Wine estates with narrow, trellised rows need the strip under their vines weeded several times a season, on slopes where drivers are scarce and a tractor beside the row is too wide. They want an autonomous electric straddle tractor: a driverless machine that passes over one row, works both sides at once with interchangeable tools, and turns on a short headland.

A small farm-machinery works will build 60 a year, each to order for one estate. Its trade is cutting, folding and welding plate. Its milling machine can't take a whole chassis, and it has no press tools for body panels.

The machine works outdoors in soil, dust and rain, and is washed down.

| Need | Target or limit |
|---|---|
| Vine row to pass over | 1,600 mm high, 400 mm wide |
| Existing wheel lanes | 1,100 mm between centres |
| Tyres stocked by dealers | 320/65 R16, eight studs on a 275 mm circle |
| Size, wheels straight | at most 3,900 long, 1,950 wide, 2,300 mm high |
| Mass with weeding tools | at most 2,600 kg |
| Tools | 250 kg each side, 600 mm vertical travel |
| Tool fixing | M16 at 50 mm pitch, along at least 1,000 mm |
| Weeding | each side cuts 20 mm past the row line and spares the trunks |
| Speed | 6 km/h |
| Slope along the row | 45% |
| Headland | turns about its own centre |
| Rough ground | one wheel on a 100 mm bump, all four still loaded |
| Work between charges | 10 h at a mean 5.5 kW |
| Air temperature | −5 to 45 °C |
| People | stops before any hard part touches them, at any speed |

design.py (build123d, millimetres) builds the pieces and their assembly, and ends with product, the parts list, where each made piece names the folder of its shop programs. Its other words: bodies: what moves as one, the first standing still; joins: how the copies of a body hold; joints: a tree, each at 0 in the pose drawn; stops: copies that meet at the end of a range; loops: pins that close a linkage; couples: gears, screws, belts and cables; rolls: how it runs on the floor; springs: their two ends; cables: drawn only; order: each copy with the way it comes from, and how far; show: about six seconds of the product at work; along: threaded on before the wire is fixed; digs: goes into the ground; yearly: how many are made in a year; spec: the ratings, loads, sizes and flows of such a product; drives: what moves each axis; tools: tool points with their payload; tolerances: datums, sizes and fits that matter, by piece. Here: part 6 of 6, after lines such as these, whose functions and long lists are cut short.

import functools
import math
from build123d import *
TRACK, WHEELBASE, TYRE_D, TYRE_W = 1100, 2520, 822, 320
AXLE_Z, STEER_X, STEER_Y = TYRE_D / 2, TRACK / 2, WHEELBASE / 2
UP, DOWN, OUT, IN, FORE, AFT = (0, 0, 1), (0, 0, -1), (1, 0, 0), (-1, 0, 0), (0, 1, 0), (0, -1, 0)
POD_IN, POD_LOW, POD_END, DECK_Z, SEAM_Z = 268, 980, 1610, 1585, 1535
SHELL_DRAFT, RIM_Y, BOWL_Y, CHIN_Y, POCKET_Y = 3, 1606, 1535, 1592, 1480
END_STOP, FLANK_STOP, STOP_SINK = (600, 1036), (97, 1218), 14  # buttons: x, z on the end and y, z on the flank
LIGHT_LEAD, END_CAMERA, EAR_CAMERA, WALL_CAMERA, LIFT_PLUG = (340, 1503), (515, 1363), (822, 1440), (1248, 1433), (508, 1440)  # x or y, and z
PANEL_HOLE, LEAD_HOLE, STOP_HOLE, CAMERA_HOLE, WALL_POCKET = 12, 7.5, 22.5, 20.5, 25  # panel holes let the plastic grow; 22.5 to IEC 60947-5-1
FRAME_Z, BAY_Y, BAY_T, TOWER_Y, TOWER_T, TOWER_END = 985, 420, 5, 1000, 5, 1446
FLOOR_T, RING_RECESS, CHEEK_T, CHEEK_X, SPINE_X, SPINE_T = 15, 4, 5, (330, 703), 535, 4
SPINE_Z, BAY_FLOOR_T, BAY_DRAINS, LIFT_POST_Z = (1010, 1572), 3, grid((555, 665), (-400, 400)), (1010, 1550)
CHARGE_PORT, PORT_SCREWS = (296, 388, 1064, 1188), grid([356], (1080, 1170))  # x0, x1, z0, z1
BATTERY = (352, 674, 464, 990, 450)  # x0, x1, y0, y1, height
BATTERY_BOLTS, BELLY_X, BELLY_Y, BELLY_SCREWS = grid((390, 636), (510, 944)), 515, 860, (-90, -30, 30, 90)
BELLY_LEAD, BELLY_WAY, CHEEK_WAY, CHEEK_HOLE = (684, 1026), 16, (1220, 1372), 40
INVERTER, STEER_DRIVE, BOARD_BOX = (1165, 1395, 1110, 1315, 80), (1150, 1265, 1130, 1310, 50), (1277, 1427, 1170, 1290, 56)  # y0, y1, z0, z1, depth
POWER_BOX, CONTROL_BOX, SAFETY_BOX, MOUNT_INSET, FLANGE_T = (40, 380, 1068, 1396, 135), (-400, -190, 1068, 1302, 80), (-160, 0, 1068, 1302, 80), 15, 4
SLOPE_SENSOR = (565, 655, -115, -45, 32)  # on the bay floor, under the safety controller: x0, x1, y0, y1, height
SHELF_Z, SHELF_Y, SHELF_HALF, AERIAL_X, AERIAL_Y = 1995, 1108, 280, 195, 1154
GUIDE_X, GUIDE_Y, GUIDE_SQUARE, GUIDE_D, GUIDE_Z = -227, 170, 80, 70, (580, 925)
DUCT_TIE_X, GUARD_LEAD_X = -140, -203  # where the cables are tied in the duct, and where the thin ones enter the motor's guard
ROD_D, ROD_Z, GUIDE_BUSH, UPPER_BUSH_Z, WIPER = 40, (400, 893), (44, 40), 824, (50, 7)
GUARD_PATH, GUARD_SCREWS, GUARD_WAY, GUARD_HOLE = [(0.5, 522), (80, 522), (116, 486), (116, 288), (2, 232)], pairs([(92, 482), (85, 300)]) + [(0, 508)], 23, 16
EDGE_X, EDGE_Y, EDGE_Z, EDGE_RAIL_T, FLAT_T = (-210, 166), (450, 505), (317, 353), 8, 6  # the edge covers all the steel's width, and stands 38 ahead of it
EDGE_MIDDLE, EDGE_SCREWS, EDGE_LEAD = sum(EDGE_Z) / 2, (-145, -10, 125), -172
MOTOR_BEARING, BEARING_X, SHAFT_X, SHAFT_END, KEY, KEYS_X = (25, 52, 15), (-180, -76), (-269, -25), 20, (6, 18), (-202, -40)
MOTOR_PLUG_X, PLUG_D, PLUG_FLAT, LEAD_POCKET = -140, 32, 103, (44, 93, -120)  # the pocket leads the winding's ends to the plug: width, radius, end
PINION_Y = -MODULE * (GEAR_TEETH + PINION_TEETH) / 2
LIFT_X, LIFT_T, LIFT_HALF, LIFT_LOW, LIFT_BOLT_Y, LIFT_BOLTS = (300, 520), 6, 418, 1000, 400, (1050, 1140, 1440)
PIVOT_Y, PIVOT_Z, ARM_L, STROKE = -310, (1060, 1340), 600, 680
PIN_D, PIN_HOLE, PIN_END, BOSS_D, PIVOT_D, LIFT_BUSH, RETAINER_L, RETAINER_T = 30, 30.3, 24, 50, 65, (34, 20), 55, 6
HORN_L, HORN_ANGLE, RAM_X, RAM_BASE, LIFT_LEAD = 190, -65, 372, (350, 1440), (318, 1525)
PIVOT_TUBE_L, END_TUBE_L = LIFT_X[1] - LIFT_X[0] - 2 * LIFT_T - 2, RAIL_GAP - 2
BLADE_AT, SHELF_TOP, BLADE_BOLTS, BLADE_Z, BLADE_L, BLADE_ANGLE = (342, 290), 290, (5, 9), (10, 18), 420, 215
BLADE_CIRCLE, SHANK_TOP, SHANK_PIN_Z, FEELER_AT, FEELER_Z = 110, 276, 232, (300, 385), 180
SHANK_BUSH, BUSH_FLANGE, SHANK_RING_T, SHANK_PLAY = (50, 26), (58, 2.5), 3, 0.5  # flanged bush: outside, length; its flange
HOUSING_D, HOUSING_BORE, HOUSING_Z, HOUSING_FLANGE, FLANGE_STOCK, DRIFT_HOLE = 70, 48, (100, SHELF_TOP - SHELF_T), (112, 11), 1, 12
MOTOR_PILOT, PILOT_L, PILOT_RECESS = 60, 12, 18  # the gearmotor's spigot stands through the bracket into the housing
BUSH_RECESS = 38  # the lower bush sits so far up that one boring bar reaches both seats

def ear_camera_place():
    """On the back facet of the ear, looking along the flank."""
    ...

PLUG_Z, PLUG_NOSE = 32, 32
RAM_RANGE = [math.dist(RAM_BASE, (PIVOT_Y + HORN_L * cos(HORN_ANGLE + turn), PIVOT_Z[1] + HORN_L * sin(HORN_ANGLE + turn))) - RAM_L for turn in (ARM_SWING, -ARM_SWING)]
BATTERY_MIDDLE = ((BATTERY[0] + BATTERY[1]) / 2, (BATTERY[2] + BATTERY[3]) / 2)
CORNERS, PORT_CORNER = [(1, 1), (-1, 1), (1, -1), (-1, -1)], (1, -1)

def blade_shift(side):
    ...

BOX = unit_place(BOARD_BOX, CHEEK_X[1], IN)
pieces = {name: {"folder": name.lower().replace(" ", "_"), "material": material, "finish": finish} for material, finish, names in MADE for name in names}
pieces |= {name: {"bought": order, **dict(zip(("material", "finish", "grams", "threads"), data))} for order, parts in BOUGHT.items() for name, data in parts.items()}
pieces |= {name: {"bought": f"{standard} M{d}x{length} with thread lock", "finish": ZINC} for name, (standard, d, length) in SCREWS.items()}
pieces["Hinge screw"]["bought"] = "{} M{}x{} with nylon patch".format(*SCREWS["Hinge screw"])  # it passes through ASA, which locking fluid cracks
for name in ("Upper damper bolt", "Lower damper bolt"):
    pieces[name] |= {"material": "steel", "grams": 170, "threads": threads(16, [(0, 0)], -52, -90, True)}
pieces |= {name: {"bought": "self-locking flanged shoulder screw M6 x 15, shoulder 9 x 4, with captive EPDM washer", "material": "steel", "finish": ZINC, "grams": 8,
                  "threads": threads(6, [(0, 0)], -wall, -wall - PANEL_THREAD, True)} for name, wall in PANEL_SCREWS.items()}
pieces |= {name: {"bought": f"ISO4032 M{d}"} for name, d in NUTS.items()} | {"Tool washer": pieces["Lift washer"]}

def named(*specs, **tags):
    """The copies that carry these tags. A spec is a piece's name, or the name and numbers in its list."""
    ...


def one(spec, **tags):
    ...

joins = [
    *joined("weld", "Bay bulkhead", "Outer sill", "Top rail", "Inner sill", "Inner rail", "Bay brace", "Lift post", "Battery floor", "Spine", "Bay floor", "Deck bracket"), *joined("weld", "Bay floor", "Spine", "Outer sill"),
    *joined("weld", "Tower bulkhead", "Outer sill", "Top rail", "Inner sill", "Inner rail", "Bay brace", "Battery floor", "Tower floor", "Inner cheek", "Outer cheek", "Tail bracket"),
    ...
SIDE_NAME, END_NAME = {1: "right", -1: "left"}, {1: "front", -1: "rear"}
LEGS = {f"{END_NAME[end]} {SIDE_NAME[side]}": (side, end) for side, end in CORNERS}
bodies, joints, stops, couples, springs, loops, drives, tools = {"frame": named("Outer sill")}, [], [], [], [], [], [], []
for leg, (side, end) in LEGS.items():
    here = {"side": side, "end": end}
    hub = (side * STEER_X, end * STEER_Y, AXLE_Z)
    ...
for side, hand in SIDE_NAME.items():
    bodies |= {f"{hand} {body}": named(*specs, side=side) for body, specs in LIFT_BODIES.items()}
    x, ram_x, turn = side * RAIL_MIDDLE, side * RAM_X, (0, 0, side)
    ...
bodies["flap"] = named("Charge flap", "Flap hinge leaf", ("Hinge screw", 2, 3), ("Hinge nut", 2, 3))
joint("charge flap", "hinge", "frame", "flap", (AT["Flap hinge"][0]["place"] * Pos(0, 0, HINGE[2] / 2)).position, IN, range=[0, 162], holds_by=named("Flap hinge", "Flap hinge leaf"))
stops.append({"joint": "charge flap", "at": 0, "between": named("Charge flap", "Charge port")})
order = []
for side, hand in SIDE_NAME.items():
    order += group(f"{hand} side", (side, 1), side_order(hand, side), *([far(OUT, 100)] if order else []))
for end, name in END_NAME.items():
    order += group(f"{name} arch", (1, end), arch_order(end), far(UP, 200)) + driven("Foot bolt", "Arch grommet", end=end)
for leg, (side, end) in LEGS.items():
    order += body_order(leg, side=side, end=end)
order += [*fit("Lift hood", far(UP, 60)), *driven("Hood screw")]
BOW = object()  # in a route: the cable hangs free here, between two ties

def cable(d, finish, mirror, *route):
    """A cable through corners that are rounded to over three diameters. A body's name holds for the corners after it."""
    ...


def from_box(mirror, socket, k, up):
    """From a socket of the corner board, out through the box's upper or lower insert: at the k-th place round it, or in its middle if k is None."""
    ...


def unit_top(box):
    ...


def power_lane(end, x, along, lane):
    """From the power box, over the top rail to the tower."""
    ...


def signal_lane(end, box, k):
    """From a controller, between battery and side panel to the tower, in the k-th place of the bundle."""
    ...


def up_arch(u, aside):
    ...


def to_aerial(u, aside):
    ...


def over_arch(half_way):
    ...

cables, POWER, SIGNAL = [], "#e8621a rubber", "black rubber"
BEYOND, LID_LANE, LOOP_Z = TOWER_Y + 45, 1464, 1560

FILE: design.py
for leg, (side, end) in LEGS.items():
    mirror, fork, carrier, x, y = (side, end), f"{leg} fork", f"{leg} carrier", STEER_X, STEER_Y
    for d, finish, aside in ((20, POWER, -12), (6, SIGNAL, 16)):  # these two alone lie on a pack, and are unplugged to lift it
        start = (590 + aside, end * (POWER_BOX[0] + POWER_BOX[1]) / 2 + 130)
        cable(d, finish, mirror, (*start, unit_top(POWER_BOX)), (*start, LID_LANE), (start[0], 500, LID_LANE), (BATTERY_MIDDLE[0] + aside, 620, LID_LANE), (BATTERY_MIDDLE[0] + aside, BATTERY_MIDDLE[1] - 30, LID_LANE))
    cable(20, POWER, mirror, *power_lane(end, 650, 50, (686, 1476)), (640, 1130, 1476), (380, 1185, 1476), (380, 1185, INVERTER[3]))
    cable(8, POWER, mirror, *power_lane(end, 660, 85, (693.5, 1488)), (690, 1165, 1470), (665, 1165, STEER_DRIVE[3]))
    cable(7, SIGNAL, mirror, *power_lane(end, 628, 25, (678, 1488)), (660, 1290, 1440), *from_box(mirror, "CONTROL", 4, 1)[::-1])
    cable(10, SIGNAL, mirror, *signal_lane(end, SAFETY_BOX, 0), (672, 1200, 1345), (667, BOX.position.Y, 1372), *from_box(mirror, "SAFETY", None, 1)[1::-1])
    cable(6, SIGNAL, mirror, *signal_lane(end, CONTROL_BOX, 1), (685, 1150, 1372), (680, *CHEEK_WAY), (735, *CHEEK_WAY), (755, 1300, 1380), *[tuple((ear_camera_place() * Pos(0, 0, -back)).position) for back in (60, 18)])
    cable(6, SIGNAL, mirror, *signal_lane(end, CONTROL_BOX, 2), (620, 1175, 1359), (470, 1200, 1400), (430, *WALL_CAMERA), (POD_IN + WALL_POCKET + 18, *WALL_CAMERA))
    cable(6, SIGNAL, mirror, *signal_lane(end, CONTROL_BOX, 3), (694, 1120, 1359), (610, 1300, 1335), (END_CAMERA[0], 1400, 1345), (END_CAMERA[0], 1435, END_CAMERA[1]), (END_CAMERA[0], POCKET_Y - 17, END_CAMERA[1]))
    cable(9, POWER, mirror, (678, STEER_DRIVE[0], 1250), (678, y + PINION_Y, 1250), (x + 50, y + PINION_Y, 1250))
    cable(5, SIGNAL, mirror, (x + 16, y + 65, 1061), (682, y + 65, 1061), (682, 1240, 1075), (682, 1240, STEER_DRIVE[2]))
    cable(5, SIGNAL, mirror, *from_box(mirror, "INVERTER", 2, 1), (380, 1367, 1345), (380, 1367, INVERTER[3]))
    cable(5, SIGNAL, mirror, *from_box(mirror, "STEERING", 5, 1), (690, 1240, 1345), (690, 1240, STEER_DRIVE[3]))
    cable(5, SIGNAL, mirror, *from_box(mirror, "LIGHT", 1, 1), (675, 1400, 1420), (675, 1460, 1420), (LIGHT_LEAD[0], 1490, LIGHT_LEAD[1]), (LIGHT_LEAD[0], RIM_Y, LIGHT_LEAD[1]))
    cable(5, SIGNAL, mirror, *from_box(mirror, "STOP", 1, -1), (610, 1450, 1115), (END_STOP[0], 1490, END_STOP[1]), (END_STOP[0], CHIN_Y - STOP_SINK - 47, END_STOP[1]))
    cable(5, SIGNAL, mirror, *from_box(mirror, "BODY BAR", 0, -1), (690, 1290, 1105), (*BELLY_LEAD, 1105), (*BELLY_LEAD, 962), (630, 900, 962), (630, BELLY_Y - 10, 962))
    # Through the hollow steering gear and the duct. The motor's cable hangs from a high loop, which gives it length to twist.
    # From the ties in the duct's floor to the carrier, each cable hangs free in a bow, which takes the suspension's travel. The motor's bow is cut 465 long: with bends of three diameters
    # it needs 462 at rebound, and the duct holds 469 at bump. The thin ones are cut 450 long, and need 425 at most.
    on_leg = lambda *points: [(x + u, y + v, z) for u, v, z in points]
    plug_z, nose, bow_x = AXLE_Z + PLUG_FLAT + PLUG_Z, MOTOR_PLUG_X - PLUG_NOSE, DUCT_TIE_X - 10
    cable(18, POWER, mirror, (395, 1235, INVERTER[3]), (395, 1225, LOOP_Z), (x + 8, 1225, LOOP_Z), (x + 8, y, 1150), fork, *on_leg((8, 0, 910), (bow_x, 0, 910)), BOW, carrier,
          *on_leg((nose - 2, 0, plug_z), (nose, 0, plug_z)))
    through_fork = lambda u, v, aside: [fork, *on_leg((u, v, 1000), (u, v, 905), (u - 50, aside, 905), (bow_x + 15, aside, 905), (bow_x + 5, aside, 911)), BOW, carrier]
    into_guard = lambda v: [(GUARD_LEAD_X - 6, v, 547), (GUARD_LEAD_X, v, 540), (GUARD_LEAD_X, v, 500)]
    cable(6, SIGNAL, mirror, *from_box(mirror, "BRAKE", 2, -1), (x + 10, y + 18, 1150), *through_fork(10, 18, 20), *on_leg(*into_guard(GUARD_WAY), (-232, GUARD_WAY, AXLE_Z + 70)))
    cable(6, SIGNAL, mirror, (CHEEK_X[0] + CHEEK_T + INVERTER[4], y - 18, 1200), (x + 10, y - 18, 1200), *through_fork(10, -18, -20),
          *on_leg(*into_guard(-GUARD_WAY), (-262, -GUARD_WAY, 495), (-255, -GUARD_WAY, AXLE_Z + 19)))
    for socket, k, half in (("LEADING EDGE", 4, 1), ("TRAILING EDGE", 5, -1)):
        on_carrier = [(-196, 30, 552), (-188, 30, 545), (-167, 30, 545), (-168, 113, 455), (-168, 122, 360), (-167, 180, 305), (-182, 215, 300), (-182, 380, 300), (EDGE_LEAD, 410, EDGE_MIDDLE), (EDGE_LEAD, EDGE_Y[0], EDGE_MIDDLE)]
        cable(5, SIGNAL, mirror, *from_box(mirror, socket, k, -1), (x - 2, y + half * 18, 1140), *through_fork(-2, half * 18, half * 29), *on_leg(*[(u, half * v, z) for u, v, z in on_carrier]))
    # Up the arches
    if mirror == (1, 1):
        cable(20, POWER, mirror, *over_arch([*power_lane(end, 650, -10, (686, 1500)), (686, 1130, 1500), *up_arch(508, 0)]))
    if mirror == (-1, 1):
        cable(5, SIGNAL, mirror, *signal_lane(end, SAFETY_BOX, 4), *up_arch(488, 0), *to_aerial(0, 0))
    if side == 1:
        cable(5, SIGNAL, mirror, *signal_lane(end, CONTROL_BOX, 4), *up_arch(488, 0), *to_aerial(end * AERIAL_X, -5))
    if mirror == PORT_CORNER:
        cable(5, SIGNAL, mirror, *signal_lane(end, CONTROL_BOX, 5), *up_arch(490, 10), *to_aerial(AERIAL_X, 0))
        cable(5, SIGNAL, mirror, *signal_lane(end, SAFETY_BOX, 8), *up_arch(490, -10), *to_aerial(AERIAL_X, 5))
        cable(10, SIGNAL, mirror, *over_arch([*signal_lane(end, SAFETY_BOX, 6), *up_arch(510, -8)]))
        cable(6, SIGNAL, mirror, *over_arch([*signal_lane(end, CONTROL_BOX, 7), *up_arch(510, 8)]))
        cable(20, POWER, mirror, *power_lane(end, 650, 10, (686, 1500)), (686, 1130, 1500), (610, 1300, 1300), (560, 1380, 1160), (490, 1495, 1140), (CHARGE_PORT[1], 1495, 1140))

for side, hand in SIDE_NAME.items():
    mirror, socket_x, button_y = (side, 1), POD_IN + WALL_POCKET, -side * FLANK_STOP[0]
    cable(10, SIGNAL, mirror, (570, POWER_BOX[0], 1220), (570, SAFETY_BOX[1], 1220))
    cable(8, SIGNAL, mirror, (570, SAFETY_BOX[0], 1220), (570, CONTROL_BOX[1], 1220))
    cable(5, SIGNAL, mirror, (590, -80, SPINE_Z[0] + BAY_FLOOR_T + SLOPE_SENSOR[4]), (590, -80, SAFETY_BOX[2] + 2 * MOUNT_INSET))
    cable(6, SIGNAL, mirror, (705, button_y, FLANK_STOP[1] - 19), (705, button_y, 1150), (690, -40, 1130), (SPINE_X + SPINE_T + SAFETY_BOX[4], -40, 1130))
    for end in END_NAME:  # across the bay's end, clear of the pack
        start, gap = (556, end * (POWER_BOX[0] + POWER_BOX[1]) / 2 + 90), (BAY_Y + BAY_T + BATTERY[2]) / 2
        cable(10, POWER, (side, end), (*start, unit_top(POWER_BOX)), (*start, 1490), (590, 385, 1490), (590, gap, 1490), (346, gap, 1478), (346, *LIFT_PLUG), (socket_x + 18, *LIFT_PLUG))
    conduit = lambda z: [(socket_x - 22, LIFT_PLUG[0], LIFT_PLUG[1] + z), (228, LIFT_PLUG[0], LIFT_PLUG[1] + z), (250, 420, 1350 + z), (250, 310, 1400 + z), (245, LIFT_LEAD[0], LIFT_LEAD[1] + z)]
    cable(10, SIGNAL, mirror, *conduit(-5.5), (LIFT_X[0] + 10, LIFT_LEAD[0], LIFT_LEAD[1] - 5.5), BOW, f"{hand} cylinder", (RAM_X, 271.5, 1503), (RAM_X, 267, 1501))
    # The blade's cable hangs in a bow under the upper pivot, and stands in another beside the mast's head. They are cut 300 and 320 long, and need 290 and 313 at most over the lift's stroke.
    blade_y, feeler_y, lane, arm_z = BLADE_AT[1] + blade_shift(side), FEELER_AT[1] + blade_shift(side), 426, PIVOT_Z[1]
    cable(10, SIGNAL, mirror, *conduit(5.5), (350, LIFT_LEAD[0], LIFT_LEAD[1] + 5.5), (350, 255, 1562), (350, -358, 1562), (lane, -358, 1500), (lane, -358, arm_z - 5), BOW,
          f"{hand} upper arm", (437, -120, arm_z - 35), (437, -115, arm_z), (437, -10, arm_z), (437, -5, arm_z + 35), BOW,
          f"{hand} carriage", (lane, 250, arm_z - 5), (lane, 250, 800), (BLADE_AT[0], blade_y, 690), (BLADE_AT[0], blade_y, SHELF_TOP + 300))
    cable(5, SIGNAL, mirror, f"{hand} carriage", (FEELER_AT[0], feeler_y + 25, 250), (FEELER_AT[0], feeler_y + 55, 250), (BLADE_AT[0], feeler_y + 55, 565), (BLADE_AT[0], blade_y + 73, 565))


# ================================================================ Product
def fits(size, *points):
    return {"general": "ISO 2768-mK", "features": [{"at": list(point), "size": size} for point in points]}


BUSH_R, BEARING_R = LIFT_BUSH[0] / 2, MOTOR_BEARING[1] / 2
tolerances = {
    **{name: fits("H7", *[(GUIDE_BUSH[0] / 2, 0, z + GUIDE_BUSH[1] / 2) for z in (GUIDE_Z[0] + WIPER[1], UPPER_BUSH_Z)]) for name in ("Guide", "Left guide")},
    "Pivot tube": fits("H7", (BUSH_R, 0, LIFT_BUSH[1] / 2), (BUSH_R, 0, PIVOT_TUBE_L - LIFT_BUSH[1] / 2)), "End tube": fits("H7", (BUSH_R, 0, END_TUBE_L / 2)),
    "Blade housing": fits("H7", (SHANK_BUSH[0] / 2, 0, BUSH_RECESS + SHANK_BUSH[1] / 2), (MOTOR_PILOT / 2, 0, HOUSING_Z[1] - HOUSING_Z[0] - PILOT_RECESS / 2)),
    **{name: fits("H7", (BEARING_R, 0, z + MOTOR_BEARING[2] / 2)) for name, z in zip(("Motor shield", "Motor housing"), BEARING_X)},
    "together": [["Carrier plate", "Clamp block"]]}  # the dowel holes are reamed through both with the rods in their guides
RAISED = RAM_RANGE[0]
product = {
    "name": "Autonomous straddle vineyard tractor, an outdoor field robot", "yearly": 60,
    "pieces": pieces, "bodies": bodies, "joins": joins, "joints": joints, "stops": stops, "loops": loops, "couples": couples, "springs": springs, "order": order,
    # 100 V: four packs of 150 Ah, 120 A each at peak, by 20 mm twin leads to the two power boxes, which a link through the front arch joins. Each box has the contactors, and feeds
    #   two traction inverters (120 A; 18 mm motor cable with the thermistor's pair), two steering drives (15 A; 9 mm cable with the motor's brake and encoder) and, by the front wall socket,
    #   the lift and the blade (6 A each). The rear wall socket is for other powered tools (20 A). The 100 V circuit floats from the frame, and each power box watches its insulation.
    # A 6 mm lead takes CAN and the enable line to each pack. The battery master closes a pack's contactor only when the voltages match, and gives the inverters the current that the packs can take
    #   and give; charging ends at 95 %, which leaves room for braking. The charge port's cable (120 A) has pilot cores, by which its main switch breaks the enable line of all four packs.
    # 24 V, 20 A and CAN from each power box: the pod's safety controller (10 mm, with the contactors' coils) and through it the navigation computer or the Ethernet switch (8 mm);
    #   and the two corner boards (7 mm). A corner board switches the wheel brake (1.7 A) and the light strip (0.3 A), and hands CAN on to inverter and steering drive.
    # CAN stays within a pod, on two buses and the slope sensor's own link to its safety controller: the computer is the right pod's master, and commands the left one's through the gateway in the Ethernet switch. The drives' bus runs from one corner board
    #   to the other, and the 120 ohm on each end it (60 in all). The other bus, for battery master, packs, lift and blade, is ended in the master's port and in the blade's drive.
    # Safety, two channels, with no part in it for the boards' processors: each pod's controller reads its three buttons, and by a 10 mm cable to each corner the four edges and two
    #   under-body bars, each on a pair of its own. The two controllers are linked through the rear arch, and stop together. The beacon and the radio's stop contacts end at them.
    #   Each reads its pod's slope sensor by a 5 mm cable, and stops the machine if it leans sideways past the limit that the tilt test sets.
    #   At a stop the inverters brake under power at once (safe stop 1), and one relay on each side of each brake's coil drops it; torque and contactors go off a second later.
    #   The inverters hold and watch 0.2 m/s (safely limited speed, by the wheels' safety encoders) unless the controllers lift that limit, which they do only while the computer keeps reporting
    #   that all cameras work and see a clear way. From 0.2 m/s down 45 %, with a grip of 0.6 and 30 ms to react, the machine stops in 21 mm; an edge has 32 left once it trips.
    #   The edges can't stop it from 6 km/h: at that speed it depends on the cameras, which aren't safety-rated, so it works only in plots that are closed to people.
    # Gigabit Ethernet with power, 6 mm: six cameras to the navigation computer, six to the switch, which is linked to it through the rear arch. The antennas and the radio end at the computer.
    # Each inverter reads its wheel's absolute encoder (5 V, SSI), each steering drive its steering encoder, and the blade's drive the feeler.
    # Each cable ends in a sealed plug or gland and is tied to the frame every 300 mm; neither is drawn, nor are the short leads within a box
    "cables": cables,
    "drives": drives, "tools": tools, "tolerances": tolerances,
    # Blade, screws and shank work in the soil. The others reach the ground only at the bottom of the lift's stroke, which is for shorter tools
    "digs": named("Blade", "Blade shank", "Blade screw", "Feeler rod", "Feeler hub", "Feeler sensor", "Shank pin", "Shank seal", "Blade gearmotor shaft"),
    "rolls": {"along": list(FORE), "wheels": [[f"{leg} wheel", one("Tyre", side=side, end=end)] for leg, (side, end) in LEGS.items()]},
    "show": [{"move": {"roll": 900, "right blade": 55, "left blade": 55, "right feeler": 42, "left feeler": 42}, "seconds": 1.5},
             {"move": {"roll": 1500, "right blade": 0, "left blade": 0, "right feeler": 0, "left feeler": 0}, "seconds": 1},
             {"move": {"right lift": RAISED, "left lift": RAISED}, "seconds": 1.5}, {"light": True, "seconds": 0.5},
             {"move": {f"{leg} steering": side * end * math.degrees(math.atan2(WHEELBASE, TRACK)) for leg, (side, end) in LEGS.items()}, "seconds": 1.5},
             {"move": {"right lift": 0, "left lift": 0, **{f"{leg} steering": 0 for leg in LEGS}}, "seconds": 1.5}],
    # watts: the mean at work; the four packs give 48 kW at peak
    "spec": {"size": [1750, 3500, 2060], "grams": 2050000, "volts": 100, "watts": 5500, "run_hours": 10, "use": "vehicle, outdoor", "celsius": [-5, 45]}}
